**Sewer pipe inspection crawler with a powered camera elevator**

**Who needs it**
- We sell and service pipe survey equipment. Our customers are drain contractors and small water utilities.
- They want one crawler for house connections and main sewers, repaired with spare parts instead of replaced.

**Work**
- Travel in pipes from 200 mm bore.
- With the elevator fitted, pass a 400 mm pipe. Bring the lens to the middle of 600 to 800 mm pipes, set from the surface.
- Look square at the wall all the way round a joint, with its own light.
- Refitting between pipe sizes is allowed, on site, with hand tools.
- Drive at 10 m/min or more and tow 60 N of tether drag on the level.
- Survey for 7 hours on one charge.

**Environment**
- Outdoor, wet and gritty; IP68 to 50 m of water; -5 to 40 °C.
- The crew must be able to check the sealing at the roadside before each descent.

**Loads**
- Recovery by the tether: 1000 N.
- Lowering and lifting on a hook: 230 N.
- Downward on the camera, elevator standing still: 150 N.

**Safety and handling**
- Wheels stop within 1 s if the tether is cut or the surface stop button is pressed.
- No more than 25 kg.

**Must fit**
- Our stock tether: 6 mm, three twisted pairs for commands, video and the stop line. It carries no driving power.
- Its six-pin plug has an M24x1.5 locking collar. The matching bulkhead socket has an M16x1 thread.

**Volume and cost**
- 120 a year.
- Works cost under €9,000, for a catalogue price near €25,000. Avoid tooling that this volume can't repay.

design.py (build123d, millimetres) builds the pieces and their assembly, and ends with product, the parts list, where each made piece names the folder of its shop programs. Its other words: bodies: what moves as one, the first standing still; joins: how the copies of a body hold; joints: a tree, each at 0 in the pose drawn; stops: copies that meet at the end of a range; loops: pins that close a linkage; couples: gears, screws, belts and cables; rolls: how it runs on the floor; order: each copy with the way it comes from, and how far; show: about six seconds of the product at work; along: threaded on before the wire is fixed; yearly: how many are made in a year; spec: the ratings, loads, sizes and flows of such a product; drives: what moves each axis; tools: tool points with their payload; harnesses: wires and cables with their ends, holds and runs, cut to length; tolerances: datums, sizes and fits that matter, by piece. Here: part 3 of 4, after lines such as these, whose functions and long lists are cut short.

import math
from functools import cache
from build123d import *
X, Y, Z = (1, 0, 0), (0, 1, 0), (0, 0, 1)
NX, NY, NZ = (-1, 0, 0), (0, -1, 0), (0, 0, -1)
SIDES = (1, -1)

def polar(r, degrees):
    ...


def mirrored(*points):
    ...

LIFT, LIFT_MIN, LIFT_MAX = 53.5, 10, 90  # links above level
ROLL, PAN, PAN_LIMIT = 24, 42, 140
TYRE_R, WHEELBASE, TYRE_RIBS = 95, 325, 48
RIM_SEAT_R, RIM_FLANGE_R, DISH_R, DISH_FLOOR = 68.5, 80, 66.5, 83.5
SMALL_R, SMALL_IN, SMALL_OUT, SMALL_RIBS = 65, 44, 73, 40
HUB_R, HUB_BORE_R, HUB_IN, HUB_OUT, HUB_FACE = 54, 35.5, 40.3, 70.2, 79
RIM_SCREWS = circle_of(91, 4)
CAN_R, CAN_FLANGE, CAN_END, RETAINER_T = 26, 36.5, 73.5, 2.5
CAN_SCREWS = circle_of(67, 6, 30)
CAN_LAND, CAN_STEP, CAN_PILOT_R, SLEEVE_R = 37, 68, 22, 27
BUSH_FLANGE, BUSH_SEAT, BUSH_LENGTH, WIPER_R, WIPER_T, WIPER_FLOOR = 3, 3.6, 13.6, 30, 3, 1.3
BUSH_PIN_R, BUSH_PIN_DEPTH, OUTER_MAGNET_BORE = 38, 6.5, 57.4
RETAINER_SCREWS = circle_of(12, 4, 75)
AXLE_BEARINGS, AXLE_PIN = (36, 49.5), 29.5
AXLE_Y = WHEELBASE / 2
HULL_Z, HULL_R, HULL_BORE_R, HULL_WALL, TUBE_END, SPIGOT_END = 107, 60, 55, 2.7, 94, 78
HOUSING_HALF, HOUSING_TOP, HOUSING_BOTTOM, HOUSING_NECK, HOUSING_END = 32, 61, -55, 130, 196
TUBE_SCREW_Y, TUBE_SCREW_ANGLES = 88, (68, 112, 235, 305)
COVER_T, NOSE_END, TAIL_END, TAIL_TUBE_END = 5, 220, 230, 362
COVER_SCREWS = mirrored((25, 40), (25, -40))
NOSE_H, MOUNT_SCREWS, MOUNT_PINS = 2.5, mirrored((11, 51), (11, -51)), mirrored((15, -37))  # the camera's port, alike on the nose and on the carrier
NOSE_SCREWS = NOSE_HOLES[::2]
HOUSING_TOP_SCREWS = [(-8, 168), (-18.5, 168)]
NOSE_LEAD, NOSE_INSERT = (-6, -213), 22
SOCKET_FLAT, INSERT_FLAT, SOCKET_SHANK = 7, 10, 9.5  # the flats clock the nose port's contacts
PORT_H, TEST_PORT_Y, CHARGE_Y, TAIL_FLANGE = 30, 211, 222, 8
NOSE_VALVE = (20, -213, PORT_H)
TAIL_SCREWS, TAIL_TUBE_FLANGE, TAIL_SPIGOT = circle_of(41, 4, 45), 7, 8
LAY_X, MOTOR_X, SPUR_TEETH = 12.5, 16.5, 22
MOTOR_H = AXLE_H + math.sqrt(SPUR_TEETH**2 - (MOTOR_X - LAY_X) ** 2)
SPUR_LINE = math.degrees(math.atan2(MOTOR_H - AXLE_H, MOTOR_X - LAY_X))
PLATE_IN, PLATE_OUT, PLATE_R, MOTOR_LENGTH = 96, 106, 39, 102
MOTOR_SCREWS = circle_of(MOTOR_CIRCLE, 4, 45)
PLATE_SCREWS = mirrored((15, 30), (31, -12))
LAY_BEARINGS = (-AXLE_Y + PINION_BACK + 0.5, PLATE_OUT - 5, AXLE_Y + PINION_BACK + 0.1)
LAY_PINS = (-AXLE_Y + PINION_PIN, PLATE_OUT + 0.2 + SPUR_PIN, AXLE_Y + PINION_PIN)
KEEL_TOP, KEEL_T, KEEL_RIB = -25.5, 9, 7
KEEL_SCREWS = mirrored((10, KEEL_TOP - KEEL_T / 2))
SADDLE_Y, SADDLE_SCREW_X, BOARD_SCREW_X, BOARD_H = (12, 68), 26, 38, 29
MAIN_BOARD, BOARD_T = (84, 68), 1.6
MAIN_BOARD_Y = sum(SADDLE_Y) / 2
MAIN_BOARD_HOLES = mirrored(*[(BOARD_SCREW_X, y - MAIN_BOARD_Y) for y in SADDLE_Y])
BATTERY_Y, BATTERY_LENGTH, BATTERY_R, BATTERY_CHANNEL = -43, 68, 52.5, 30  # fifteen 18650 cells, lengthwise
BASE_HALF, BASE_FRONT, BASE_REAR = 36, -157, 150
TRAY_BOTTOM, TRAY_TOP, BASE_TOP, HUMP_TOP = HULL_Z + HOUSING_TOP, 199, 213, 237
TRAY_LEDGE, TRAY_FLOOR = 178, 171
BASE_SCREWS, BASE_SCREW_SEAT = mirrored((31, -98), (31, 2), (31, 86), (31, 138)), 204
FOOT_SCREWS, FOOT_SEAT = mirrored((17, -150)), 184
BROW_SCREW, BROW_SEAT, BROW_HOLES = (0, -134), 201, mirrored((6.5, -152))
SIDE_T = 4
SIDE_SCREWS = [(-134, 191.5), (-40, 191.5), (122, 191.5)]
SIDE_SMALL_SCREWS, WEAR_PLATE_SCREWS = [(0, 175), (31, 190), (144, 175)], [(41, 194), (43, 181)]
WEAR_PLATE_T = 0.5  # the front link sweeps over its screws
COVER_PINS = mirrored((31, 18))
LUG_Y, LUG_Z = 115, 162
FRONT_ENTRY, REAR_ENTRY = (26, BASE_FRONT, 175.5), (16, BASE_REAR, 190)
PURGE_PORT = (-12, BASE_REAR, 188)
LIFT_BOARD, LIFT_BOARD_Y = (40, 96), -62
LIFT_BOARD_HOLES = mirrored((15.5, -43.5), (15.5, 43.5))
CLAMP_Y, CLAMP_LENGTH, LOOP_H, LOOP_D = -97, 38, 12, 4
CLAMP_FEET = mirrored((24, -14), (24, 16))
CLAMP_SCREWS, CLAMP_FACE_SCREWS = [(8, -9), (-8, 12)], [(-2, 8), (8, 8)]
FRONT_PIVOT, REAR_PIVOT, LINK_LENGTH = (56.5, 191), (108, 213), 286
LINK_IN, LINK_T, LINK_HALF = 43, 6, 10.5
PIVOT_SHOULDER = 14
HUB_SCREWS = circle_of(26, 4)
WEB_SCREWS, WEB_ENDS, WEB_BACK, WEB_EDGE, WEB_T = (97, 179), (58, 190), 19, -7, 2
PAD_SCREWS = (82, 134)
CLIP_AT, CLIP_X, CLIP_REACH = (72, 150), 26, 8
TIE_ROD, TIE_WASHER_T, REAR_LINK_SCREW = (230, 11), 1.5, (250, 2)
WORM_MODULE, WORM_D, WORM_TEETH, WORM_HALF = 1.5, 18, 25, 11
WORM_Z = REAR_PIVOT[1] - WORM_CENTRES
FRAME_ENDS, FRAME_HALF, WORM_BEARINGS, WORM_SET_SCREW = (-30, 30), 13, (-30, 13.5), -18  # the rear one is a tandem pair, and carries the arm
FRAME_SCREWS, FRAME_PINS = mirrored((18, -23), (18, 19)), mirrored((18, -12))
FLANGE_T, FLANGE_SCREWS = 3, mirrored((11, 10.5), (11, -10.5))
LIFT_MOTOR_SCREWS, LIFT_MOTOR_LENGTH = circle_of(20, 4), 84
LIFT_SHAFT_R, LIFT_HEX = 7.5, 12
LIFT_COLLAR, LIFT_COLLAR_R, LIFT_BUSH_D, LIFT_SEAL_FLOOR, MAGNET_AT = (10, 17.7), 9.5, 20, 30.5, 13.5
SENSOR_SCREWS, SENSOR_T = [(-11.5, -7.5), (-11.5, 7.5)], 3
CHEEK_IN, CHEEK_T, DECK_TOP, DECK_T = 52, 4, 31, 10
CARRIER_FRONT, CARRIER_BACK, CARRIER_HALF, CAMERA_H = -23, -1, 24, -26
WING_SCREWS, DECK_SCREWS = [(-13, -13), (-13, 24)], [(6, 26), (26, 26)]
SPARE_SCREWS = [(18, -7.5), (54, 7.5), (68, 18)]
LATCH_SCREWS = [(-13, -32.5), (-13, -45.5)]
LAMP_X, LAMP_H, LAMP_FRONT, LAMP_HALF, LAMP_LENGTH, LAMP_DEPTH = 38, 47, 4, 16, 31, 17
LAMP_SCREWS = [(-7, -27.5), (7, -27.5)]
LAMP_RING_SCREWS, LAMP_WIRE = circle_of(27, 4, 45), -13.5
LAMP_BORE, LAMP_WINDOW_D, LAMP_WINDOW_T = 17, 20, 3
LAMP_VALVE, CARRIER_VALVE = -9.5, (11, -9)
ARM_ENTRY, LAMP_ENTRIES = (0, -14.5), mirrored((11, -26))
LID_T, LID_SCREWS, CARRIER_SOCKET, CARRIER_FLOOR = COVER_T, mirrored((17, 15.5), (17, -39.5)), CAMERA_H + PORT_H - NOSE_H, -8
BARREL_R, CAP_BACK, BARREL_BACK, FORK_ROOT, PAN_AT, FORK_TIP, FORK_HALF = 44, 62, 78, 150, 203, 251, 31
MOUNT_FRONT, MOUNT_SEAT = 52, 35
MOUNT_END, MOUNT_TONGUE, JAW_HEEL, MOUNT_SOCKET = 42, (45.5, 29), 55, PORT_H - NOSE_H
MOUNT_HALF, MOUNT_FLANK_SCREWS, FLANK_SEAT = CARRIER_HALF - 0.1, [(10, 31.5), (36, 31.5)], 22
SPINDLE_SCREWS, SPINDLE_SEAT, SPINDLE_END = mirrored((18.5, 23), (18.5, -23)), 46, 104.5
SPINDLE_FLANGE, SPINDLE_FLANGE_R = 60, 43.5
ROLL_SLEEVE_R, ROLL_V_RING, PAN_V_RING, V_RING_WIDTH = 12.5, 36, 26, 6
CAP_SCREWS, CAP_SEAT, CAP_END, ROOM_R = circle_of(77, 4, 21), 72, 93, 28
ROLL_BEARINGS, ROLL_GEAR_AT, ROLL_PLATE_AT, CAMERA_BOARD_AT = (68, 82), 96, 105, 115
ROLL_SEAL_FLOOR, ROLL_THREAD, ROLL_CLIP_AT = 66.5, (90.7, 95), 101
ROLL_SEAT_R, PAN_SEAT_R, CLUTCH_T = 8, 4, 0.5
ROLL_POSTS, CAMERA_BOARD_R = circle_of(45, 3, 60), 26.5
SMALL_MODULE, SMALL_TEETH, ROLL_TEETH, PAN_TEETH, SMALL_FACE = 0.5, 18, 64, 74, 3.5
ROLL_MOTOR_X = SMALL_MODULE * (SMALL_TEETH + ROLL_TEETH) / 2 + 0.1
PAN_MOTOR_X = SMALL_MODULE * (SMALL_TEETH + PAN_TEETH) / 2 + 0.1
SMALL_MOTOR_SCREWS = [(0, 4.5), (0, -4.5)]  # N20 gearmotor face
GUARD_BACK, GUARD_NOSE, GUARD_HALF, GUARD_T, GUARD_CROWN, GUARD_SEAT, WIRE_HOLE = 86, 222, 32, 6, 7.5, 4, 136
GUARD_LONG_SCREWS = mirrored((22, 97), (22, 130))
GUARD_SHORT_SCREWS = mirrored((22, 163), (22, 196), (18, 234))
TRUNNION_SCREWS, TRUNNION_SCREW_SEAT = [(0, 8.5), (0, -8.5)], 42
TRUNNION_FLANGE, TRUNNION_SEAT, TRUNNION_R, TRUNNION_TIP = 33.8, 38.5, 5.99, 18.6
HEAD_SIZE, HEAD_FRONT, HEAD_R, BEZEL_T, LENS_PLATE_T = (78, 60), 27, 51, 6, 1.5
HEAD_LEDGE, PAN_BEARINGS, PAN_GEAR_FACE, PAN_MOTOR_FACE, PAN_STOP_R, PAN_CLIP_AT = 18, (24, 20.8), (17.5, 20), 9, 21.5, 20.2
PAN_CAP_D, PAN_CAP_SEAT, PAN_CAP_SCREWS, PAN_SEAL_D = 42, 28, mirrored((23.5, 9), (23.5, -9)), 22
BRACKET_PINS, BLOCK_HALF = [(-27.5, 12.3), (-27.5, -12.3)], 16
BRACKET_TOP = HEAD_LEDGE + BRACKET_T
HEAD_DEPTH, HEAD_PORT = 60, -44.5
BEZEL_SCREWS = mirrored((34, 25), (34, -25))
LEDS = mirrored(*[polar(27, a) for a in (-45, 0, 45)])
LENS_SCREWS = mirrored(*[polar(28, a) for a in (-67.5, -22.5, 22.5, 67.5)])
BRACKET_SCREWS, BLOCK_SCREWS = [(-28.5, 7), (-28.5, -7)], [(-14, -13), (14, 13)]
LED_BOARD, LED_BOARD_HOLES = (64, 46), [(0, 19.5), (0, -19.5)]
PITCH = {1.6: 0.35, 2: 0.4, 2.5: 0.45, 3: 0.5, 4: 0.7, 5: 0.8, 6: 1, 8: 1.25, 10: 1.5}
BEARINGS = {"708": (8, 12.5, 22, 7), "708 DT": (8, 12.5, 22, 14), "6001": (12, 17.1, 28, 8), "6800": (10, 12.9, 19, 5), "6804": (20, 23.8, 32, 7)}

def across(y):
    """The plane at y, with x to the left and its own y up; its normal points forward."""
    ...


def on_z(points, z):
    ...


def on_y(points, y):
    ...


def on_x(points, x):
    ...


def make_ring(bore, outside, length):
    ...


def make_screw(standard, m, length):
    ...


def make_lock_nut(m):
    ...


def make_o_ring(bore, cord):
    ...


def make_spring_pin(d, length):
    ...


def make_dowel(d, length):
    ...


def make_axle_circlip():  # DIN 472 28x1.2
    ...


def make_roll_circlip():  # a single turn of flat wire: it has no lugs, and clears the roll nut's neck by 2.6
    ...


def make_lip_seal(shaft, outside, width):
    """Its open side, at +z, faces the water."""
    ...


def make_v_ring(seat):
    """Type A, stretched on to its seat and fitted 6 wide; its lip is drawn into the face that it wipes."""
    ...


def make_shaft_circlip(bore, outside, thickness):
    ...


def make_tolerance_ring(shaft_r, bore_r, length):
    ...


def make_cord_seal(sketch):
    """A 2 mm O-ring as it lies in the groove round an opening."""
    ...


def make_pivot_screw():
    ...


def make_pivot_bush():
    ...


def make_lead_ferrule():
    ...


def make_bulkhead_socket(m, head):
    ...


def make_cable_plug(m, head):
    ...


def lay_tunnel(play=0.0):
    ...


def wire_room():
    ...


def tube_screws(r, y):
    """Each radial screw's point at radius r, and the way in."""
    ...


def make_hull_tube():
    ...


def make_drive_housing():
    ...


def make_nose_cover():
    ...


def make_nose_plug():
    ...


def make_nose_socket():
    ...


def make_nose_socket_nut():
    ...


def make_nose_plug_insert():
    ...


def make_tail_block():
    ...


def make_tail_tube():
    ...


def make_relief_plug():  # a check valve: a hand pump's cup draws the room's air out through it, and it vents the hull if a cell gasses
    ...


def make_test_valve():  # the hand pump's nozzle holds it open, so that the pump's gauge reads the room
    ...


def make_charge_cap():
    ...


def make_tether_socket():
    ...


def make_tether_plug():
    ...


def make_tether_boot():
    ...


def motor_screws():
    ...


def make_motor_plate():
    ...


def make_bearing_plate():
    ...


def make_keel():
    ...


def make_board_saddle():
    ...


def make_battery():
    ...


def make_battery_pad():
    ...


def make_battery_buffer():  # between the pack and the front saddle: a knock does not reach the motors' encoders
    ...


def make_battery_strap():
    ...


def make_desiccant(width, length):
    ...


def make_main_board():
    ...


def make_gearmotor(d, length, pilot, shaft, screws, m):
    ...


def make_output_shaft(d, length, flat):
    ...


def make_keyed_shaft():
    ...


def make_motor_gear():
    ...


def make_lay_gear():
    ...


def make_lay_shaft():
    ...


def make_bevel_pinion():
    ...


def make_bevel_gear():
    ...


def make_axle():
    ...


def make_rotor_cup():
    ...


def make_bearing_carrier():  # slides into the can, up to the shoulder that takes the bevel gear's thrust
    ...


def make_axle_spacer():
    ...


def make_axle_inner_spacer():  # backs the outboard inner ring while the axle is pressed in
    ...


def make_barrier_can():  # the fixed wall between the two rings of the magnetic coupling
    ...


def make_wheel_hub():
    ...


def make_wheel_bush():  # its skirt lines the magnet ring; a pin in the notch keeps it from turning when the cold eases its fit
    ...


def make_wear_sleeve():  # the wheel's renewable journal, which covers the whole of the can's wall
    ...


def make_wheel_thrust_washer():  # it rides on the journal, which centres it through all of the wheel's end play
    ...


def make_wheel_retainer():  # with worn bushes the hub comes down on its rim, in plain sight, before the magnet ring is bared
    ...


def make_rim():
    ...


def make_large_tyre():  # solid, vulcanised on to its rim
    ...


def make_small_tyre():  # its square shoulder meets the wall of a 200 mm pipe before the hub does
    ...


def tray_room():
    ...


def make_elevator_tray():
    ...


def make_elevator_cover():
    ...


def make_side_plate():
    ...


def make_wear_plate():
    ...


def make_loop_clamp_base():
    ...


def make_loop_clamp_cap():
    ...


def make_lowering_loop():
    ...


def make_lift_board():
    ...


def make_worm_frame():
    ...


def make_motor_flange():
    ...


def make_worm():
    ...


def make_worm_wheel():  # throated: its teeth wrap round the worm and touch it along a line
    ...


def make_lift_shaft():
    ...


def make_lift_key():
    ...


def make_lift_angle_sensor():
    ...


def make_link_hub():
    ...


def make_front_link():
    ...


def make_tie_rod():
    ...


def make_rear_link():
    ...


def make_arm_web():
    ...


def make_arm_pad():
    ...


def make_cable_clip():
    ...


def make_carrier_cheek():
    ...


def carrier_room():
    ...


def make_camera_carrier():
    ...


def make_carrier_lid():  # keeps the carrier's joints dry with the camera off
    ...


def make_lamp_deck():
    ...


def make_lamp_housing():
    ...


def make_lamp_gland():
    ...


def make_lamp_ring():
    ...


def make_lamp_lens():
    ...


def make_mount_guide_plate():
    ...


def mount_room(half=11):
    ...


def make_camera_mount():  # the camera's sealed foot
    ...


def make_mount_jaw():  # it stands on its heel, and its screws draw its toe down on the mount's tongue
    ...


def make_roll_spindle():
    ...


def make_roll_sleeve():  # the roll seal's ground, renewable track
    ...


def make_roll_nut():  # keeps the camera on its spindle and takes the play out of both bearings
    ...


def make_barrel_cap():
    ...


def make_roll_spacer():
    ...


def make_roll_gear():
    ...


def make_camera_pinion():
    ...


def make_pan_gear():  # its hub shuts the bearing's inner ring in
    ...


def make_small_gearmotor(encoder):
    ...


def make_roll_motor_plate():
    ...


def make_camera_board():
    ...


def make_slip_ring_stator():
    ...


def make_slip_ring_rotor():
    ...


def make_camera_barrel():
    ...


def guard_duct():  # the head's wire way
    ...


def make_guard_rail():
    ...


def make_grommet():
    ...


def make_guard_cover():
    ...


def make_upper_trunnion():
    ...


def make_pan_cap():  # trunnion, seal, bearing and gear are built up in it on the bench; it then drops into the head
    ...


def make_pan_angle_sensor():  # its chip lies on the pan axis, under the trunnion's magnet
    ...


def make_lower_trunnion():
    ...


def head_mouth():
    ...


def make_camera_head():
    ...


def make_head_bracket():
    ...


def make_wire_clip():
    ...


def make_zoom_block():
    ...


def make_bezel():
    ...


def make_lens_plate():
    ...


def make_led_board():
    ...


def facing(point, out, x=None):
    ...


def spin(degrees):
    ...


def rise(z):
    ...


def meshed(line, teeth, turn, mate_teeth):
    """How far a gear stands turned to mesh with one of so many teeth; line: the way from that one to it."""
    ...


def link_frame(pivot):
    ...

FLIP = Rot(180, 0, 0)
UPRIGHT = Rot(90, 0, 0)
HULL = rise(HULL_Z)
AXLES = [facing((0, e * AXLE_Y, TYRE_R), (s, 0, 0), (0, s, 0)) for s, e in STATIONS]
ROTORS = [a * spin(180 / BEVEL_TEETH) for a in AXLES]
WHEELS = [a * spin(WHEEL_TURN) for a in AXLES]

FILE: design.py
BUSHES = [w * p for w in WHEELS for p in (rise(HUB_IN), rise(HUB_OUT) * FLIP)]
LAYS = [facing((s * LAY_X, 0, TYRE_R), Y, X) for s in SIDES]
SPUR_LINES = (-SPUR_LINE, SPUR_LINE - 180)
MOTOR_AXES = [facing((s * MOTOR_X, 0, HULL_Z + MOTOR_H), Y, X) for s in SIDES]
MOTOR_SHAFTS = [m * spin(meshed(a, SPUR_TEETH, 0, SPUR_TEETH) + 360 * k / SPUR_TEETH) for m, a, k in zip(MOTOR_AXES, SPUR_LINES, (-7, -5))]
TAIL = facing((0, TAIL_END, TYRE_R), Y, X)
TETHER = facing((0, TAIL_TUBE_END, TYRE_R), Y, X)
NOSE_PORT = facing((0, -HOUSING_END - COVER_T, HULL_Z + PORT_H), NY, X)
CHARGE_PORT = facing((0, CHARGE_Y, HULL_Z + PORT_H), Y, X)
CLAMP = Pos(0, CLAMP_Y, BASE_TOP)
WORM_FRAME = Pos(0, REAR_PIVOT[0], WORM_Z)
WORM_AXIS = facing((0, REAR_PIVOT[0], WORM_Z), Y, X)
WORM = WORM_AXIS * spin(-90 + (LIFT - 270) * WORM_TEETH)
LIFT_MOTOR_FACE = FRAME_ENDS[0] - FLANGE_T
ARM, FRONT_ARM = link_frame(REAR_PIVOT), link_frame(FRONT_PIVOT)
CLIPS = [ARM * facing((s, WEB_BACK - WEB_T, -CLIP_X), NY, NZ) for s in CLIP_AT]
UPPER_FRONT, UPPER_REAR = [tuple(a + b for a, b in zip(p, polar(LINK_LENGTH, 180 - LIFT))) for p in (FRONT_PIVOT, REAR_PIVOT)]
UPPER_PIVOTS = [(s, p) for p in (UPPER_FRONT, UPPER_REAR) for s in SIDES]
LINK_OUT, SIDE_OUT, CHEEK_OUT = LINK_IN + LINK_T, BASE_HALF + SIDE_T, CHEEK_IN + CHEEK_T
CARRIER = Pos(0, *UPPER_FRONT)
ENTRY_FRONT, ENTRY_REAR, ENTRY_ARM = facing(FRONT_ENTRY, NY, X), facing(REAR_ENTRY, Y, X), CARRIER * facing(on_y([ARM_ENTRY], CARRIER_BACK)[0], Y, X)
ENTRY_LAMPS = [CARRIER * facing(p, Y, X) for p in on_y(LAMP_ENTRIES, CARRIER_BACK)]
LAMPS = [CARRIER * Pos(s * LAMP_X, LAMP_FRONT, LAMP_H) * UPRIGHT for s in SIDES]
GLANDS = [f * facing((0, -LAMP_HALF, LAMP_WIRE), NY, X) for f in LAMPS]
CARRIER_PORT = CARRIER * facing((0, CARRIER_FRONT, CARRIER_SOCKET), NY, X)
MOUNT = CARRIER * rise(CAMERA_H) * UPRIGHT
BARREL = MOUNT * spin(ROLL)
FORK = BARREL * rise(PAN_AT)
HEAD = FORK * Rot(0, PAN, 0)
TRUNNIONS = [FORK * facing((0, 0, 0), way, X) for way in (Y, NY)]
PAN_CAP = HEAD * facing((0, 0, 0), Y, X)
SMALL_MOTORS = [BARREL * facing((ROLL_MOTOR_X, 0, ROLL_PLATE_AT + 2), NZ, X), HEAD * facing((PAN_MOTOR_X, PAN_MOTOR_FACE, 0), Y, X)]
SMALL_SHAFTS = [m * spin(meshed(0, z, turn, SMALL_TEETH) % (360 / SMALL_TEETH)) for m, z, turn in zip(SMALL_MOTORS, (ROLL_TEETH, PAN_TEETH), (ROLL, -PAN))]
WIRE_CLIPS = [BARREL * facing((0, -FORK_HALF - GUARD_T, WIRE_HOLE + 14), NY, X), HEAD * facing((17, -10, -18), X, Z)]
BEZEL_FACE, GUARD_UNDER = HEAD_FRONT + BEZEL_T, -FORK_HALF - GUARD_T - GUARD_SEAT
LED_BOARD_AT = HEAD_FRONT - 0.3 - BOARD_T


def screws(frame, points, out, standard, m, length):
    return [frame * facing(p, out) * make_screw(standard, m, length) for p in points]


def side_screws(frame, points, x, standard, m, length):
    return [c for s in SIDES for c in screws(frame, on_x(points, s * x), (s, 0, 0), standard, m, length)]


def on_both_sides(frame, inner, thickness, piece):
    return [frame * Plane.YZ.offset(x).location * piece for x in (inner, -inner - thickness)]


def placed(places, piece):
    return [p * piece for p in places]


def stacked(frames, heights, piece):
    return [f * rise(z) * piece for f in frames for z in heights]


def inner_ring(size):
    bore, between, _, width = BEARINGS[size]
    return make_ring(bore, between, width)


def outer_ring(size):
    _, between, outside, width = BEARINGS[size]
    return make_ring(between + 0.4, outside, width)


if __name__ == "__main__":
    FLOOR = Location()
    assembly = Compound(children=[
        # Hull
        HULL * UPRIGHT * make_hull_tube(),  # Hull tube-1
        *placed([HULL * spin(180), HULL], make_drive_housing()),  # Drive housing
        *stacked([HULL * UPRIGHT], (81.7, -81.7), make_o_ring(109, 2.5)),  # Tube seal
        *[HULL * facing(p, -Vector(way)) * make_screw("ISO10642", 4, 12) for s in (-1, 1) for p, way in tube_screws(HULL_R, s * TUBE_SCREW_Y)],  # Tube screw
        *[c for f in (HULL * spin(180), HULL) for c in screws(f, on_z(HOUSING_TOP_SCREWS, HOUSING_TOP), Z, "ISO7380", 4, 4)],  # Housing blanking screw
        HULL * make_nose_cover(),  # Nose cover-1
        *stacked([HULL * UPRIGHT], (HOUSING_END + 0.75, -HOUSING_END - 0.75), make_cord_seal(lay_tunnel())),  # Tunnel seal
        *stacked([HULL * UPRIGHT], (HOUSING_END + 0.75, -HOUSING_END - 0.75), make_cord_seal(wire_room())),  # Port seal
        *screws(HULL, on_y(COVER_SCREWS, -HOUSING_END - COVER_T), NY, "ISO10642", 4, 12),  # Nose cover screw
        NOSE_PORT * make_nose_socket(),  # Nose socket-1
        *stacked([NOSE_PORT, CARRIER_PORT], [-COVER_T - 3], make_nose_socket_nut()),  # Nose socket nut
        NOSE_PORT * rise(3) * make_nose_plug_insert(),  # Nose plug insert-1
        HULL * make_nose_plug(),  # Nose plug-1
        HULL * Pos(*NOSE_LEAD, 44) * make_lead_ferrule(),  # Lead ferrule-1
        *screws(HULL, on_y(NOSE_SCREWS, -HOUSING_END - COVER_T - 3), NY, "ISO7380", 5, 16),  # Nose plug screw
        HULL * make_tail_block(),  # Tail block-1
        *screws(HULL, on_y(COVER_SCREWS, HOUSING_END + TAIL_FLANGE), Y, "ISO4762", 4, 16),  # Tail screw

        *placed([HULL * Pos(0, TEST_PORT_Y, HOUSING_TOP), facing(PURGE_PORT, Y), HEAD * facing((0, 0, HEAD_PORT), NZ)], make_relief_plug()),  # Test plug
        *placed([HULL * facing(NOSE_VALVE, X), *[f * facing((0, LAMP_VALVE, -LAMP_LENGTH), NZ) for f in LAMPS], CARRIER * facing(on_y([CARRIER_VALVE], CARRIER_BACK)[0], Y)], make_test_valve()),  # Test valve
        CHARGE_PORT * make_bulkhead_socket(12, 17),  # Charge socket-1
        CHARGE_PORT * make_charge_cap(),  # Charge cap-1
        TAIL * make_tail_tube(),  # Tail tube-1
        TAIL * rise(-3.85) * make_o_ring(22.5, 2),  # Tail seal-1
        *screws(TAIL, on_z(TAIL_SCREWS, TAIL_TUBE_FLANGE), Z, "ISO4762", 5, 16),  # Tail tube screw
        TETHER * make_tether_socket(),  # Tether socket-1
        TETHER * make_tether_plug(),  # Tether plug-1
        TETHER * make_tether_boot(),  # Tether boot-1
        # Chassis
        HULL * make_motor_plate(),  # Motor plate-1
        *screws(HULL, on_y(PLATE_SCREWS, PLATE_IN), NY, "ISO4762", 3, 16),  # Motor plate screw
        HULL * make_bearing_plate(),  # Bearing plate-1
        HULL * make_keel(),  # Keel-1
        *screws(HULL, on_y(KEEL_SCREWS, -PLATE_IN - 8), NY, "ISO10642", 4, 16),  # Keel screw
        *screws(HULL, on_y(KEEL_SCREWS, PLATE_OUT), Y, "ISO10642", 4, 16),  # Keel screw
        *placed([HULL * Pos(0, y, 0) for y in SADDLE_Y], make_board_saddle()),  # Board saddle
        *screws(HULL, mirrored(*[(SADDLE_SCREW_X, y, KEEL_TOP - KEEL_T) for y in SADDLE_Y]), NZ, "ISO4762", 3, 16),  # Saddle screw
        HULL * Pos(0, MAIN_BOARD_Y, BOARD_H) * make_main_board(),  # Main board-1
        *screws(HULL * Pos(0, MAIN_BOARD_Y, BOARD_H), on_z(MAIN_BOARD_HOLES, BOARD_T), Z, "ISO4762", 3, 8),  # Main board screw
        HULL * Pos(0, BATTERY_Y, 0) * make_battery(),  # Battery-1
        *placed([HULL * Pos(s * 30, BATTERY_Y, KEEL_TOP) for s in SIDES], make_battery_pad()),  # Battery pad
        *on_both_sides(HULL, 34, 8, make_battery_buffer()),  # Battery buffer
        HULL * Pos(0, BATTERY_Y, 0) * make_battery_strap(),  # Battery strap-1
        HULL * Pos(0, MAIN_BOARD_Y, KEEL_TOP) * make_desiccant(50, 36),  # Desiccant-1
        # Wheel drives
        *stacked([m * spin(a) for m, a in zip(MOTOR_AXES, SPUR_LINES)], [PLATE_IN], make_gearmotor(32, MOTOR_LENGTH, 15.98, 8, MOTOR_SCREWS, 3)),  # Drive motor
        *stacked(MOTOR_SHAFTS, [PLATE_IN], make_keyed_shaft()),  # Drive motor shaft
        *screws(HULL, on_y(motor_screws(), PLATE_OUT), Y, "ISO10642", 3, 16),  # Drive motor screw
        *stacked(MOTOR_SHAFTS, [PLATE_OUT + 0.2], make_motor_gear()),  # Motor gear
        *[m * facing((8.8, 0, LAY_PINS[1]), X) * make_screw("ISO4026", 4, 4) for m in MOTOR_SHAFTS],  # Motor gear set screw
        *placed(LAYS, make_lay_shaft()),  # Lay shaft
        *stacked(LAYS, [PLATE_OUT + 0.2], make_lay_gear()),  # Lay gear
        *stacked(LAYS, (-AXLE_Y, AXLE_Y), make_bevel_pinion()),  # Bevel pinion
        *[f * facing((0, -8, z), Y) * make_spring_pin(3, 16) for f in LAYS for z in LAY_PINS],  # Lay shaft pin
        *stacked(LAYS, LAY_BEARINGS, inner_ring("6800")),  # Lay bearing inner
        *stacked(LAYS, LAY_BEARINGS, outer_ring("6800")),  # Lay bearing outer
        *placed(ROTORS, make_axle()),  # Axle
        *stacked(ROTORS, [LAY_X], make_bevel_gear()),  # Bevel gear
        *[f * facing((0, -10, AXLE_PIN), Y) * make_spring_pin(3, 20) for f in ROTORS],  # Axle pin
        *placed(ROTORS, make_rotor_cup()),  # Rotor cup
        *stacked(ROTORS, [43], make_ring(39, 47.8, 21.5)),  # Inner magnet ring
        *stacked(AXLES, AXLE_BEARINGS, inner_ring("6001")),  # Axle bearing inner
        *stacked(AXLES, AXLE_BEARINGS, outer_ring("6001")),  # Axle bearing outer
        *stacked(AXLES, [AXLE_BEARINGS[0] + 8], make_axle_spacer()),  # Axle spacer
        *stacked(AXLES, [AXLE_BEARINGS[0] + 8], make_axle_inner_spacer()),  # Axle inner spacer
        *stacked(AXLES, [AXLE_BEARINGS[0] - 1.25], make_axle_circlip()),  # Axle circlip
        *placed(AXLES, make_bearing_carrier()),  # Bearing carrier
        *placed(AXLES, make_barrier_can()),  # Barrier can
        *stacked(AXLES, [28.65], make_o_ring(52.5, 2)),  # Can seal
        *[c for a in AXLES for c in screws(a, on_z(CAN_SCREWS, CAN_FLANGE), Z, "ISO10642", 3, 10)],  # Can screw
        # Wheels
        *placed(WHEELS, make_wheel_hub()),  # Wheel hub
        *stacked(WHEELS, [SMALL_IN], make_ring(OUTER_MAGNET_BORE, 2 * HUB_BORE_R - 0.1, 22.5)),  # Outer magnet ring
        *placed(BUSHES, make_wheel_bush()),  # Wheel bush
        *[b * Pos(BUSH_PIN_R, 0, BUSH_PIN_DEPTH - 8) * make_spring_pin(3, 8) for b in BUSHES],  # Wheel bush pin
        *[b * rise(WIPER_FLOOR) * FLIP * make_lip_seal(2 * SLEEVE_R, 2 * WIPER_R, WIPER_T) for b in BUSHES],  # Wheel wiper
        *stacked(AXLES, [CAN_LAND], make_wear_sleeve()),  # Wear sleeve
        *stacked(AXLES, [CAN_FLANGE], make_wheel_thrust_washer()),  # Wheel thrust washer
        *placed(WHEELS, make_small_tyre()),  # Small tyre
        *stacked(AXLES, [CAN_END], make_wheel_retainer()),  # Wheel retainer
        *[c for a in AXLES for c in screws(a, on_z(RETAINER_SCREWS, CAN_END + RETAINER_T), Z, "ISO7380", 3, 6)],  # Retainer screw
        *placed(WHEELS, make_rim()),  # Rim
        *placed(WHEELS, make_large_tyre()),  # Large tyre
        *[c for w in WHEELS for c in screws(w, on_z(RIM_SCREWS, DISH_FLOOR), Z, "ISO7380", 6, 16)],  # Rim screw
        # Elevator base
        make_elevator_tray(),  # Elevator tray-1
        make_elevator_cover(),  # Elevator cover-1
        rise(TRAY_TOP - 0.75) * make_cord_seal(tray_room()),  # Tray seal-1
        *[Pos(x, y, TRAY_TOP - 4.5) * make_spring_pin(3, 8) for x, y in COVER_PINS],  # Tray pin
        *[Pos(x, REAR_PIVOT[0] + y, TRAY_LEDGE - 4.5) * make_spring_pin(3, 8) for x, y in FRAME_PINS],  # Tray pin
        *screws(FLOOR, on_z(BASE_SCREWS, BASE_SCREW_SEAT), Z, "ISO7380", 4, 12),  # Elevator cover screw
        *screws(FLOOR, on_z([BROW_SCREW], BROW_SEAT), Z, "ISO7380", 4, 10),  # Brow screw
        *screws(FLOOR, on_z(FOOT_SCREWS, FOOT_SEAT), Z, "ISO4762", 4, 25),  # Tray screw
        *on_both_sides(FLOOR, BASE_HALF, SIDE_T, make_side_plate()),  # Side plate
        *side_screws(FLOOR, SIDE_SCREWS, SIDE_OUT, "ISO7380", 4, 10),  # Side plate screw
        *side_screws(FLOOR, SIDE_SMALL_SCREWS, SIDE_OUT, "ISO7380", 3, 10),  # Side plate small screw
        *side_screws(FLOOR, mirrored((LUG_Y, LUG_Z)), SIDE_OUT, "ISO7380", 5, 12),  # Lug screw
        *on_both_sides(FLOOR, SIDE_OUT, WEAR_PLATE_T, make_wear_plate()),  # Wear plate
        *side_screws(FLOOR, WEAR_PLATE_SCREWS, SIDE_OUT + WEAR_PLATE_T, "ISO7380", 3, 10),  # Wear plate screw
        *placed([ENTRY_FRONT, ENTRY_REAR], make_bulkhead_socket(8, 12)),  # Cable penetrator
        *placed([ENTRY_FRONT, ENTRY_REAR, ENTRY_ARM], make_cable_plug(8, 12)),  # Cable plug
        *placed([Pos(0, LIFT_BOARD_Y, TRAY_FLOOR), HEAD * facing((-17, 0, -8), NX, Z)], make_desiccant(34, 24)),  # Small desiccant
        CLAMP * make_loop_clamp_base(),  # Loop clamp base-1
        CLAMP * make_loop_clamp_cap(),  # Loop clamp cap-1
        CLAMP * rise(LOOP_H) * make_lowering_loop(),  # Lowering loop-1
        *screws(CLAMP, on_z(CLAMP_FEET, 6), Z, "ISO7380", 3, 12),  # Clamp foot screw
        *screws(CLAMP, on_z(CLAMP_SCREWS, LOOP_H + 7), Z, "ISO7380", 4, 16),  # Clamp screw
        *screws(CLAMP, on_y(CLAMP_FACE_SCREWS, -CLAMP_LENGTH / 2), NY, "ISO7380", 3, 4),  # Clamp face screw
        # Lift drive
        Pos(0, LIFT_BOARD_Y, TRAY_LEDGE + 3) * make_lift_board(),  # Lift board-1
        *[Pos(x, LIFT_BOARD_Y + y, TRAY_LEDGE) * make_ring(3.2, 6, 3) for x, y in LIFT_BOARD_HOLES],  # Lift board spacer
        *screws(Pos(0, LIFT_BOARD_Y, TRAY_LEDGE + 3), on_z(LIFT_BOARD_HOLES, BOARD_T), Z, "ISO4762", 3, 10),  # Lift board screw
        WORM_FRAME * make_worm_frame(),  # Worm frame-1
        *screws(WORM_FRAME, on_z(FRAME_SCREWS, TRAY_LEDGE + 4 - WORM_Z), Z, "ISO4762", 3, 10),  # Worm frame screw
        WORM_AXIS * rise(LIFT_MOTOR_FACE) * make_motor_flange(),  # Motor flange-1
        *screws(WORM_AXIS, on_z(FLANGE_SCREWS, LIFT_MOTOR_FACE), NZ, "ISO4762", 2.5, 8),  # Motor flange screw
        WORM_AXIS * rise(LIFT_MOTOR_FACE) * make_gearmotor(26, LIFT_MOTOR_LENGTH, 14, 6, LIFT_MOTOR_SCREWS, 2),  # Lift motor-1
        WORM * rise(LIFT_MOTOR_FACE) * make_output_shaft(6, 19, 8),  # Lift motor shaft-1
        *screws(WORM_AXIS, on_z(LIFT_MOTOR_SCREWS, FRAME_ENDS[0]), Z, "ISO7046", 2, 8),  # Lift motor screw
        WORM * make_worm(),  # Worm-1
        WORM * facing((6.5, 0, WORM_SET_SCREW), X) * make_screw("ISO4026", 4, 4),  # Worm set screw-1
        WORM_AXIS * rise(WORM_BEARINGS[0]) * inner_ring("708"),  # Worm bearing inner-1
        WORM_AXIS * rise(WORM_BEARINGS[0]) * outer_ring("708"),  # Worm bearing outer-1
        WORM_AXIS * rise(WORM_BEARINGS[1]) * inner_ring("708 DT"),  # Worm thrust bearing inner-1
        WORM_AXIS * rise(WORM_BEARINGS[1]) * outer_ring("708 DT"),  # Worm thrust bearing outer-1
        ARM * make_worm_wheel(),  # Worm wheel-1
        ARM * make_lift_key(),  # Lift key-1
        ARM * make_lift_shaft(),  # Lift shaft-1
        ARM * facing((0, -7.5, MAGNET_AT), Y) * make_ring(0, 4, 15),  # Lift shaft magnet-1
        WORM_FRAME * rise(FRAME_HALF) * make_lift_angle_sensor(),  # Lift angle sensor-1
        *screws(WORM_FRAME, on_z(SENSOR_SCREWS, FRAME_HALF + SENSOR_T), Z, "ISO4762", 2, 6),  # Angle sensor screw
        *stacked([ARM * FLIP, ARM], [LIFT_COLLAR[1] + 0.2], make_ring(2 * LIFT_SHAFT_R + 0.02, LIFT_BUSH_D + 0.04, 12)),  # Lift shaft bush
        *stacked([ARM * FLIP, ARM], [LIFT_SEAL_FLOOR], make_lip_seal(15, 24, 5)),  # Lift shaft seal
        # Arm
        *stacked([ARM * FLIP, ARM], [BASE_HALF + 0.5], make_link_hub()),  # Link hub
        *stacked([ARM], (-LINK_OUT, LINK_IN), make_rear_link()),  # Rear link
        *stacked([FRONT_ARM], (-LINK_OUT, LINK_IN), make_front_link()),  # Front link
        *[c for f in (ARM * FLIP, ARM) for c in screws(f, on_z(HUB_SCREWS, LINK_OUT), Z, "ISO7380", 4, 12)],  # Link hub screw
        *stacked([ARM * FLIP, ARM], [LINK_OUT], make_screw("ISO7380", 5, 16)),  # Lift shaft screw
        FRONT_ARM * Pos(*TIE_ROD) * make_tie_rod(),  # Tie rod-1
        *[FRONT_ARM * facing((*TIE_ROD, -s * LINK_OUT), (0, 0, -s)) * make_screw("ISO7380", 4, 16) for s in SIDES],  # Tie rod screw
        *stacked([FRONT_ARM * Pos(*TIE_ROD)], (-LINK_IN, LINK_IN - TIE_WASHER_T), make_ring(4.3, 16, TIE_WASHER_T)),  # Tie rod washer
        *[ARM * facing((*REAR_LINK_SCREW, -s * LINK_OUT), (0, 0, -s)) * make_screw("ISO7380", 4, 4) for s in SIDES],  # Link blanking screw
        ARM * make_arm_web(),  # Arm web-1
        *[f * Pos(x, 0, LINK_OUT) * make_screw("ISO7380", 4, 16) for f in (ARM * FLIP, ARM) for x in WEB_SCREWS],  # Web screw
        *[f * Pos(x, 0, LINK_IN - WEB_T) * FLIP * make_lock_nut(4) for f in (ARM * FLIP, ARM) for x in WEB_SCREWS],  # Web nut
        ARM * make_arm_pad(),  # Arm pad-1
        *screws(ARM, [(s, WEB_BACK, 0) for s in PAD_SCREWS], Y, "ISO7380", 4, 10),  # Arm pad screw
        *placed(CLIPS, make_cable_clip()),  # Cable clip
        *stacked(CLIPS, [2], make_screw("ISO7380", 3, 10)),  # Clip screw
        *[c * rise(-WEB_T) * FLIP * make_lock_nut(3) for c in CLIPS],  # Clip nut
        *placed([facing((s * LINK_IN, *FRONT_PIVOT), (s, 0, 0)) for s in SIDES] + [facing((s * LINK_OUT, *p), (-s, 0, 0)) for s, p in UPPER_PIVOTS], make_pivot_bush()),  # Pivot bush
        *placed([facing((s * SIDE_OUT, *FRONT_PIVOT), (s, 0, 0)) for s in SIDES] + [facing((s * CHEEK_IN, *p), (-s, 0, 0)) for s, p in UPPER_PIVOTS], make_ring(8.1, 15, 1.5)),  # Pivot washer
        *placed([facing((s * (BASE_HALF + PIVOT_SHOULDER), *FRONT_PIVOT), (s, 0, 0)) for s in SIDES] + [facing((s * CHEEK_OUT, *p), (s, 0, 0)) for s, p in UPPER_PIVOTS], make_pivot_screw()),  # Pivot screw
        *[facing((s * (CHEEK_OUT - PIVOT_SHOULDER), *p), (-s, 0, 0)) * make_lock_nut(6) for s, p in UPPER_PIVOTS],  # Pivot nut
        # Carrier and lamps
        CARRIER * make_camera_carrier(),  # Camera carrier-1
        CARRIER * make_carrier_lid(),  # Carrier lid-1
        CARRIER * across(CARRIER_FRONT + LID_T - 0.75).location * make_cord_seal(carrier_room()),  # Carrier lid seal-1
        *screws(CARRIER, on_y(LID_SCREWS, CARRIER_FRONT), NY, "ISO10642", 3, 10),  # Carrier lid screw
        CARRIER_PORT * make_nose_socket(),  # Carrier socket-1
        CARRIER * make_lamp_deck(),  # Lamp deck-1
        *on_both_sides(CARRIER, CHEEK_IN, CHEEK_T, make_carrier_cheek()),  # Carrier cheek
        *side_screws(CARRIER, WING_SCREWS + DECK_SCREWS, CHEEK_OUT, "ISO7380", 4, 10),  # Cheek screw
        *side_screws(CARRIER, SPARE_SCREWS, CHEEK_OUT, "ISO7380", 4, 4),  # Cheek blanking screw
        *on_both_sides(CARRIER, CARRIER_HALF, 2, make_mount_guide_plate()),  # Mount guide plate
        *side_screws(CARRIER, LATCH_SCREWS, CARRIER_HALF + 2, "ISO7380", 3, 6),  # Guide plate screw
        ENTRY_ARM * make_bulkhead_socket(8, 12),  # Carrier connector-1
        *placed(ENTRY_LAMPS, make_bulkhead_socket(6, 9)),  # Lamp penetrator
        *placed(ENTRY_LAMPS, make_cable_plug(6, 9)),  # Lamp plug
        *placed(LAMPS, make_lamp_housing()),  # Lamp housing
        *placed(GLANDS, make_lamp_gland()),  # Lamp gland
        *stacked(LAMPS, [-LAMP_DEPTH], make_ring(0, 16, 4)),  # Lamp LED module
        *placed(LAMPS, make_lamp_lens()),  # Lamp lens
        *stacked(LAMPS, [-LAMP_WINDOW_T - 0.1], make_ring(0, LAMP_WINDOW_D, LAMP_WINDOW_T)),  # Lamp window
        *stacked(LAMPS, [-1], make_o_ring(19.5, 1.5)),  # Lamp seal
        *placed(LAMPS, make_lamp_ring()),  # Lamp ring
        *[c for f in LAMPS for c in screws(f, on_z(LAMP_RING_SCREWS, 2), Z, "ISO4762", 2, 6)],  # Lamp ring screw
        *[c for f in LAMPS for c in screws(f, on_y(LAMP_SCREWS, -LAMP_HALF - DECK_T), NY, "ISO4762", 3, 16)],  # Lamp screw
        # Camera roll
        MOUNT * make_camera_mount(),  # Camera mount-1
        *side_screws(MOUNT, MOUNT_FLANK_SCREWS, FLANK_SEAT, "ISO7380", 3, 6),  # Mount flank screw
        MOUNT * Pos(0, MOUNT_SOCKET, 3 - CARRIER_FRONT) * make_nose_plug_insert(),  # Camera insert-1
        *[MOUNT * Pos(x, y, -CARRIER_FRONT - 3.5) * make_spring_pin(3, 8) for x, y in MOUNT_PINS],  # Mount pin
        *placed([MOUNT, MOUNT * spin(180)], make_mount_jaw()),  # Mount jaw
        *screws(MOUNT, on_z(MOUNT_SCREWS, MOUNT_SEAT), Z, "ISO4762", 5, 25),  # Mount screw
        MOUNT * make_roll_spindle(),  # Roll spindle-1
        MOUNT * rise(MOUNT_FRONT - 0.75) * make_cord_seal(mount_room()),  # Spindle seal-1
        MOUNT * rise(SPINDLE_FLANGE) * make_roll_sleeve(),  # Roll sleeve-1
        *screws(MOUNT, on_z(SPINDLE_SCREWS, SPINDLE_SEAT), NZ, "ISO4762", 4, 12),  # Spindle screw
        MOUNT * make_roll_gear(),  # Roll gear-1
        MOUNT * make_roll_nut(),  # Roll nut-1
        MOUNT * rise(ROLL_THREAD[1] + 0.6) * make_tolerance_ring(ROLL_SEAT_R, ROLL_SEAT_R + CLUTCH_T, 5),  # Roll clutch ring-1
        MOUNT * rise(ROLL_CLIP_AT) * make_shaft_circlip(15.2, 19, 1),  # Roll gear circlip-1
        MOUNT * rise(SPINDLE_END) * make_slip_ring_stator(),  # Slip ring stator-1
        MOUNT * rise(SPINDLE_END) * make_slip_ring_rotor(),  # Slip ring rotor-1
        *stacked([MOUNT], ROLL_BEARINGS, inner_ring("6804")),  # Roll bearing inner
        *stacked([MOUNT], ROLL_BEARINGS, outer_ring("6804")),  # Roll bearing outer
        BARREL * rise(ROLL_BEARINGS[0] + 7) * make_roll_spacer(),  # Roll spacer-1
        BARREL * rise(ROLL_BEARINGS[1] + 7.05) * make_roll_circlip(),  # Roll circlip-1
        BARREL * rise(ROLL_SEAL_FLOOR) * FLIP * make_lip_seal(2 * ROLL_SLEEVE_R, 32, 4),  # Roll seal-1
        BARREL * rise(SPINDLE_FLANGE + V_RING_WIDTH) * FLIP * make_v_ring(ROLL_V_RING),  # Roll V-ring-1
        BARREL * make_barrel_cap(),  # Barrel cap-1
        BARREL * rise(81.35) * make_o_ring(52.5, 2),  # Barrel seal-1
        *screws(BARREL, on_z(CAP_SCREWS, CAP_SEAT), NZ, "ISO4762", 3, 12),  # Barrel cap screw
        BARREL * rise(ROLL_PLATE_AT) * make_roll_motor_plate(),  # Roll motor plate-1
        *[BARREL * Pos(x, y, CAP_END) * make_ring(3.2, 6, ROLL_PLATE_AT - CAP_END) for x, y in ROLL_POSTS],  # Roll plate spacer
        *[BARREL * Pos(x, y, ROLL_PLATE_AT + 2) * make_ring(3.2, 6, CAMERA_BOARD_AT - ROLL_PLATE_AT - 2) for x, y in ROLL_POSTS],  # Camera board spacer
        BARREL * rise(CAMERA_BOARD_AT) * make_camera_board(),  # Camera board-1
        *screws(BARREL, on_z(ROLL_POSTS, CAMERA_BOARD_AT + BOARD_T), Z, "ISO4762", 3, 30),  # Camera board screw
        SMALL_MOTORS[0] * make_small_gearmotor(encoder=True),  # Camera motor-1
        SMALL_SHAFTS[0] * make_output_shaft(3, 10, 8),  # Camera motor shaft-1
        SMALL_MOTORS[1] * make_small_gearmotor(encoder=False),  # Pan motor-1
        SMALL_SHAFTS[1] * make_output_shaft(3, 10, 8),  # Pan motor shaft-1
        *[c for f in SMALL_MOTORS for c in screws(f, on_z(SMALL_MOTOR_SCREWS, 2), Z, "ISO7046", 1.6, 4)],  # Camera motor screw
        *placed(SMALL_SHAFTS, make_camera_pinion()),  # Camera pinion
        *[f * facing((4, 0, 5), X) * make_screw("ISO4026", 2, 3) for f in SMALL_SHAFTS],  # Camera pinion set screw
        # Camera fork and head
        BARREL * make_camera_barrel(),  # Camera barrel-1
        BARREL * make_guard_rail(),  # Guard rail-1
        BARREL * facing((0, -FORK_HALF - 0.75, WIRE_HOLE), Y) * make_o_ring(14, 2),  # Guard rail seal-1
        BARREL * facing((0, -FORK_HALF - GUARD_T, WIRE_HOLE), Y) * make_grommet(),  # Grommet-1
        BARREL * make_guard_cover(),  # Guard cover-1
        BARREL * across(-FORK_HALF - GUARD_T - 0.75).location * make_cord_seal(guard_duct()),  # Guard cover seal-1
        *screws(BARREL, on_y(GUARD_LONG_SCREWS, GUARD_UNDER), NY, "ISO7380", 3, 16),  # Guard long screw
        *screws(BARREL, on_y(GUARD_SHORT_SCREWS, GUARD_UNDER), NY, "ISO7380", 3, 10),  # Guard screw
        FORK * facing((0, -FORK_HALF - 5, PAN_STOP_R), Y) * make_spring_pin(3, 8),  # Pan stop pin-1
        TRUNNIONS[0] * make_upper_trunnion(),  # Upper trunnion-1
        *screws(TRUNNIONS[0], on_z(TRUNNION_SCREWS, TRUNNION_SCREW_SEAT), Z, "ISO7380", 3, 8),  # Trunnion screw
        TRUNNIONS[0] * rise(TRUNNION_TIP) * make_ring(0, 4, 2.5),  # Pan magnet-1
        TRUNNIONS[1] * make_lower_trunnion(),  # Lower trunnion-1
        TRUNNIONS[1] * rise(34.6) * make_o_ring(11.5, 1.5),  # Trunnion seal-1
        TRUNNIONS[0] * make_pan_gear(),  # Pan gear-1
        TRUNNIONS[0] * rise(PAN_CLIP_AT + 0.2) * make_tolerance_ring(PAN_SEAT_R, PAN_SEAT_R + CLUTCH_T, 3.5),  # Pan clutch ring-1
        TRUNNIONS[0] * rise(PAN_CLIP_AT - 0.8) * make_shaft_circlip(7.6, 10.2, 0.8),  # Pan gear circlip-1
        *[f * rise(z) * inner_ring("6800") for f, z in zip(TRUNNIONS, PAN_BEARINGS)],  # Pan bearing inner
        *[f * rise(z) * outer_ring("6800") for f, z in zip(TRUNNIONS, PAN_BEARINGS)],  # Pan bearing outer
        *[f * rise(z + 5.1) * make_lip_seal(12, PAN_SEAL_D, 4) for f, z in zip(TRUNNIONS, PAN_BEARINGS)],  # Pan seal
        *stacked(TRUNNIONS, [FORK_HALF - V_RING_WIDTH], make_v_ring(PAN_V_RING)),  # Pan V-ring
        PAN_CAP * make_pan_cap(),  # Pan cap-1
        PAN_CAP * rise(25.8) * make_o_ring(39.5, 1.5),  # Pan cap seal-1
        *screws(PAN_CAP, on_z(PAN_CAP_SCREWS, HEAD_SIZE[1] / 2), Z, "ISO7046", 2, 5),  # Pan cap screw
        HEAD * make_pan_angle_sensor(),  # Pan angle sensor-1
        HEAD * make_camera_head(),  # Camera head-1
        HEAD * make_head_bracket(),  # Head bracket-1
        *[HEAD * Pos(x, y, HEAD_LEDGE - 4) * make_dowel(2, 6) for x, y in BRACKET_PINS],  # Head bracket pin
        *screws(HEAD, on_z(BRACKET_SCREWS, BRACKET_TOP), Z, "ISO7380", 3, 8),  # Head bracket screw
        HEAD * make_zoom_block(),  # Zoom camera-1

        *placed(WIRE_CLIPS, make_wire_clip()),  # Wire clip
        *screws(HEAD, on_z(BLOCK_SCREWS, BRACKET_TOP), Z, "ISO4762", 2, 8),  # Zoom camera screw
        HEAD * rise(HEAD_FRONT - 0.75) * make_cord_seal(head_mouth()),  # Bezel seal-1
        HEAD * make_bezel(),  # Bezel-1
        *screws(HEAD, on_z(BEZEL_SCREWS, BEZEL_FACE), Z, "ISO7380", 3, 12),  # Bezel screw
        HEAD * rise(BEZEL_FACE - 2.5) * make_ring(0, 35, 2.4),  # Camera window-1
        *[HEAD * Pos(x, y, BEZEL_FACE - 2.5) * make_ring(0, 12, 2.4) for x, y in LEDS],  # LED window
        HEAD * rise(BEZEL_FACE) * make_lens_plate(),  # Lens plate-1
        *screws(HEAD, on_z(LENS_SCREWS, BEZEL_FACE + LENS_PLATE_T), Z, "ISO7046", 2, 4),  # Lens plate screw
        HEAD * rise(LED_BOARD_AT) * make_led_board(),  # LED board-1
        *[HEAD * Pos(x, y, HEAD_FRONT - 0.3) * make_ring(2.2, 5, 0.3) for x, y in LED_BOARD_HOLES],  # LED board washer
        *screws(HEAD, on_z(LED_BOARD_HOLES, LED_BOARD_AT), NZ, "ISO4762", 2, 5),  # LED board screw
    ])


# ---------------------------------------------------------------- product

ALUMINIUM, STAINLESS, STEEL, ACETAL, BRASS = "aluminium 6061-T6", "stainless steel 316", "steel C45", "acetal (POM)", "brass C360"
BLACK, BRIGHT, TYRE_GREY = "black anodised", "aluminium", "#4a4d57 rubber"
DRIVE_MOTOR = "DC motor 32 mm, 18 V 50 W, 4100 rpm under load, with planetary gearhead 51:1, keyed shaft and Hall encoder, suppressed"
LIFT_MOTOR = "DC motor 26 mm, 18 V 15 W, with planetary gearhead 181:1 for 4.5 N m, power-off brake 0.01 N m and Hall encoder, suppressed"
CAMERA_MOTOR = "DC motor 12 mm, 12 V 1.5 W, with gearhead 380:1 and magnetic encoder, 34 long, suppressed"
PAN_MOTOR = "DC motor 12 mm, 12 V 1.5 W, with gearhead 380:1 and leads, 26 long, suppressed"
LOCKED = " with locking patch"
COUPLING = "coaxial magnetic coupling 48/71 x 22 for a 54 mm barrier, 12 poles NdFeB, 6 N m, outer ring sealed in stainless steel"


def made(material, finish, *names, **more):
    return {n: {"folder": n.lower().replace(" ", "_"), "material": material, "finish": finish, **more} for n in names}


def stock(name, *names, **more):
    return {n: {"bought": name, **more} for n in names}


def fastener(name, *names, **more):
    return stock(name, *names, finish="stainless steel", material=STAINLESS, **more)


def thread(male, d, start, end, pitch=None, at=(0, 0)):
    return {"male": male, "d": d, "pitch": pitch or PITCH[d], "from": [*at, start], "to": [*at, end]}


def copies(name, count, group=0):
    """The group-th run of so many copies."""
    return [f"{name}-{group * count + k + 1}" for k in range(count)]


def rings(name, *numbers):
    return [f"{name} bearing {ring}-{k}" for k in numbers for ring in ("inner", "outer")]


def spot(frame, *point):
    return [round(v, 3) for v in (frame * Pos(*point)).position]


def way(frame, direction):
    return [round(v, 6) for v in (frame * Pos(*direction)).position - frame.position]


def put(what, direction=None, travel=30, **more):
    step = {"put": [what] if isinstance(what, str) else what, **more}
    return {**step, "from": list(direction), "travel": travel} if direction else step


def group(name, *steps):
    return {"group": name, "steps": list(steps)}


def from_each_side(name, count=1, travel=30):
    return [put(copies(name, count, k), (s, 0, 0), travel) for k, s in enumerate(SIDES)]


def hinge(name, on, moves, at, axis, **more):
    return {"name": name, "type": "hinge", "on": on, "moves": moves, "at": list(at), "axis": list(axis), **more}


PIECES = {
    **made(ALUMINIUM, BLACK, "Hull tube", "Drive housing", "Nose cover", "Nose plug", "Tail block", "Tail tube", "Barrier can", "Wheel hub", "Wheel retainer", "Rim",
           "Elevator tray", "Elevator cover", "Side plate", "Loop clamp base", "Loop clamp cap", "Rear link", "Front link", "Camera carrier", "Lamp deck",
           "Carrier cheek", "Lamp housing", "Camera mount", "Guard cover", "Camera head", "Bezel", "Lens plate"),
    **made(ALUMINIUM, BRIGHT, "Motor plate", "Bearing plate", "Keel", "Bearing carrier", "Axle spacer", "Worm frame", "Motor flange", "Roll spacer",
           "Barrel cap", "Roll motor plate", "Camera barrel", "Guard rail", "Head bracket", "Lamp ring"),
    **made(STAINLESS, "stainless steel", "Lift shaft", "Link hub", "Tie rod", "Wear plate", "Mount guide plate", "Upper trunnion", "Lower trunnion", "Wear sleeve"),
    **made(STEEL, "steel", "Axle", "Axle inner spacer"),
    **made("hardened shaft steel", "steel", "Lay shaft"),
    **made("alloy steel 42CrMo4", "steel", "Motor gear", "Lay gear", "Worm"),
    **made("free-cutting steel 11SMnPb30", "steel", "Rotor cup"),
    **made(BRASS, "brass", "Roll gear", "Pan gear", "Camera pinion"),
    **made(ACETAL, "black plastic", "Board saddle", "Wheel bush"),
    **made(ACETAL, "#ecebd8 plastic", "Arm pad"),
    **made("aluminium 5052-H32", BLACK, "Arm web"),
    **made("rubber NBR", TYRE_GREY, "Large tyre", "Small tyre"),
    **made("rubber", "black rubber", "Battery pad", "Battery buffer"),
    **made(ALUMINIUM, BRIGHT, "Roll spindle", threads=[thread(True, 20, *ROLL_THREAD, 1)]),
    **made(BRASS, "brass", "Roll nut", threads=[thread(False, 20, ROLL_BEARINGS[1] + 7, ROLL_THREAD[1] - 0.4, 1)]),
    **made("FR4", "green", "Main board", "Lift board", "Camera board"),
    **made("FR4", "white", "LED board"),
    **made(ALUMINIUM, BLACK, "Mount jaw", "Carrier lid", "Pan cap"),
    **made(STAINLESS, "stainless steel", "Roll sleeve", "Wheel thrust washer"),
    **stock(DRIVE_MOTOR, "Drive motor", finish="steel", grams=450, threads=[thread(False, 3, 0, -7, at=p) for p in MOTOR_SCREWS]),
    **stock(DRIVE_MOTOR, "Drive motor shaft", finish="steel", grams=12),
    **stock(LIFT_MOTOR, "Lift motor", finish="steel", grams=180, threads=[thread(False, 2, 0, -7, at=p) for p in LIFT_MOTOR_SCREWS]),
    **stock(LIFT_MOTOR, "Lift motor shaft", finish="steel", grams=2),
    **stock(CAMERA_MOTOR, "Camera motor", finish="steel", grams=11, threads=[thread(False, 1.6, 0, -3, at=p) for p in SMALL_MOTOR_SCREWS]),
    **stock(CAMERA_MOTOR, "Camera motor shaft", finish="steel", grams=1),
    **stock(PAN_MOTOR, "Pan motor", finish="steel", grams=9, threads=[thread(False, 1.6, 0, -3, at=p) for p in SMALL_MOTOR_SCREWS]),
    **stock(PAN_MOTOR, "Pan motor shaft", finish="steel", grams=1),
    **stock("straight bevel pinion, module 1.25, 16 teeth, hardened", "Bevel pinion", finish="blackened steel", material=STEEL),
    **stock("straight bevel gear, module 1.25, 40 teeth, hardened", "Bevel gear", finish="blackened steel", material=STEEL),
    **stock("throated worm wheel, module 1.5, 25 teeth, for a single-start 18 mm worm, CuAl10Ni, bore 15 H7 with keyway 5", "Worm wheel", finish="bronze", material="aluminium bronze", grams=130),
    **stock("wire rope strop, 3.2 mm 7x19 stainless, coated to 4 mm, with two swaged stops, for 5 kN", "Lowering loop", finish="dark grey plastic", grams=16),
    **stock("springless rotary lip wiper 54x60x3, NBR", "Wheel wiper", finish="black rubber", material="rubber NBR"),
    **stock("NdFeB rod magnet 4x15", "Lift shaft magnet", finish="nickel", grams=1.4),
    **stock("off-axis magnetic angle sensor, absolute, 3.3 V, potted, with leads", "Lift angle sensor", finish="black plastic", grams=2),
    **stock("NdFeB disc magnet 4x2.5, magnetised across", "Pan magnet", finish="nickel", grams=0.24),
    **stock("on-axis magnetic angle sensor on a 0.8 mm board, absolute, 3.3 V, with leads", "Pan angle sensor", finish="black plastic", grams=1),
    **stock(COUPLING, "Inner magnet ring", finish="nickel", grams=96),
    **stock(COUPLING, "Outer magnet ring", finish="stainless steel", grams=229),
    **stock("lithium-ion battery pack 18.5 V 10.5 Ah 194 Wh, 5S3P of 3.5 Ah cells, with protection and balancing board and 10k thermistor", "Battery", finish="blue plastic", grams=780),
    **stock("hook-and-loop strap 20 x 400", "Battery strap", finish="black fabric", material="fabric", grams=6),
    **stock("silica gel sachet 10 g, self-adhesive", "Desiccant", finish="white fabric", material="fabric", grams=10),
    **stock("silica gel sachet 3 g, self-adhesive", "Small desiccant", finish="white fabric", material="fabric", grams=3),
    **stock("zoom block camera 10x, 12 V 3 W, balanced video", "Zoom camera", finish="#20203a plastic", grams=80, threads=[thread(False, 2, HEAD_LEDGE, HEAD_LEDGE - 5, at=p) for p in BLOCK_SCREWS]),
    **stock("capsule slip ring 12.4 mm, 6 ways, 2 A", "Slip ring stator", finish="black plastic", grams=7),
    **stock("capsule slip ring 12.4 mm, 6 ways, 2 A", "Slip ring rotor", finish="black plastic", grams=1),
    **stock("LED module 16 mm on a metal core, 12 V 4 W 450 lm, with driver", "Lamp LED module", finish="white", grams=2),
    **stock("collimator lens 17 mm, 60 degrees", "Lamp lens", finish="clear", material="acrylic"),
    **stock("toughened glass window 20 x 3", "Lamp window", finish="clear", material="glass"),
    **stock("sapphire window 35 x 2.4", "Camera window", finish="clear", material="glass"),
    **stock("glass window 12 x 2.4", "LED window", finish="clear", material="glass"),
    **fastener("flush bulkhead socket M16x1 with a flat, 6 contacts, 5 A, with its seal and a Nano-Fit header", "Nose socket", grams=12, threads=[thread(True, 16, -3, -SOCKET_SHANK, 1)]),
    **fastener("flush bulkhead socket M16x1 with a flat, 6 contacts, 5 A, with its seal and solder cups", "Carrier socket", grams=12, threads=[thread(True, 16, -3, -SOCKET_SHANK, 1)]),
    **fastener("jam nut M16x1, 19 across, with locking patch", "Nose socket nut", threads=[thread(False, 16, 0, 3, 1)]),
    **fastener("bulkhead charging socket M12x1, keyed, 3 contacts, 5 A, with its seal and leads", "Charge socket", grams=10, threads=[thread(True, 12, 0, -7, 1), thread(True, 12, 2, 8, 1)]),
    **stock("pressure cap M12x1 for the charging socket, with its seal", "Charge cap", finish="black plastic", material=ACETAL, threads=[thread(False, 12, 2, 8.5, 1)]),
    **stock("spring-contact insert 22 mm with a flat, 6 contacts, 5 A, with face seal", "Nose plug insert", finish="black plastic", grams=3),
    **stock("spring-contact insert 22 mm with a flat, 6 contacts, 5 A, potted, with face seal and a PicoBlade header", "Camera insert", finish="black plastic", grams=3),
    **fastener("bulkhead socket M16x1, 6 pins, with its seal", "Tether socket", grams=60, threads=[thread(True, 16, 0, -10, 1), thread(True, 24, 9, 22, 1.5)]),
    **fastener("tether plug with locking collar M24x1.5, 6 pins", "Tether plug", grams=170, threads=[thread(False, 24, 9, 22, 1.5)]),
    **stock("tether strain-relief boot, polyurethane", "Tether boot", finish="black plastic", material="TPU", grams=40),
    **fastener("potted cable penetrator M8, with its seal", "Lead ferrule", grams=6, threads=[thread(True, 8, 0, -7)]),
    **fastener("keyed underwater bulkhead socket M8, 8 contacts, 2 A, with its seal and leads", "Cable penetrator", grams=6, threads=[thread(True, 8, 0, -7), thread(True, 8, 2, 8, 1)]),
    **fastener("keyed underwater bulkhead socket M8, 8 solder contacts, 2 A, with its seal", "Carrier connector", grams=7, threads=[thread(True, 8, 0, -7), thread(True, 8, 2, 8, 1)]),
    **fastener("moulded-on underwater plug, 8 contacts, with a free coupling nut M8x1", "Cable plug", grams=5, threads=[thread(False, 8, 2, 8, 1)]),
    **fastener("cable gland M6, IP68, for 2 to 3.2 mm", "Lamp gland", grams=4, threads=[thread(True, 6, 0, -5)]),
    **fastener("keyed underwater bulkhead socket M6, 2 contacts, with its seal and leads", "Lamp penetrator", grams=3, threads=[thread(True, 6, 0, -7), thread(True, 6, 2, 8, 0.75)]),
    **fastener("moulded-on underwater plug, 2 contacts, with a free coupling nut M6x0.75", "Lamp plug", grams=3, threads=[thread(False, 6, 2, 8, 0.75)]),
    **fastener("vacuum test and relief valve M10x1, double-seated, opens outward at 0.15 bar, tight to 10 bar from outside, with its seal", "Test plug", threads=[thread(True, 10, 0, -7, 1)]),
    **fastener("vacuum test valve M6, held open by the pump's nozzle, tight to 10 bar from outside, with its seal", "Test valve", threads=[thread(True, 6, 0, -6)]),
    **stock("self-adhesive nylon clip for a 3 mm bundle", "Wire clip", finish="white plastic", material="PA6"),
    **stock("nylon P-clip for 5 mm cable", "Cable clip", finish="black plastic", material="PA6"),
    **fastener("low-head shoulder screw 8 x 14, M6, with locking patch", "Pivot screw", threads=[thread(True, 6, -PIVOT_SHOULDER, -PIVOT_SHOULDER - 8)]),
    **stock("flanged polymer plain bearing 8x10x7", "Pivot bush", finish="dark grey plastic", material=ACETAL),
    **stock("polymer thrust washer 8x15x1.5", "Pivot washer", finish="dark grey plastic", material=ACETAL),
    **stock("sintered bronze bush ISO 2795 15x20x12", "Lift shaft bush", finish="bronze", material="bronze"),
    **stock("parallel key DIN 6885 A 5x5x25", "Lift key", finish="steel", material=STEEL),
    **stock("BEARING 6800", "Lay bearing inner", "Lay bearing outer", "Pan bearing inner", "Pan bearing outer"),
    **stock("BEARING 6001", "Axle bearing inner", "Axle bearing outer"),
    **stock("angular contact ball bearing 708 AC, 8x22x7, 25 degrees", "Worm bearing inner", "Worm bearing outer", finish="steel", material="bearing steel 100Cr6"),  # face to face
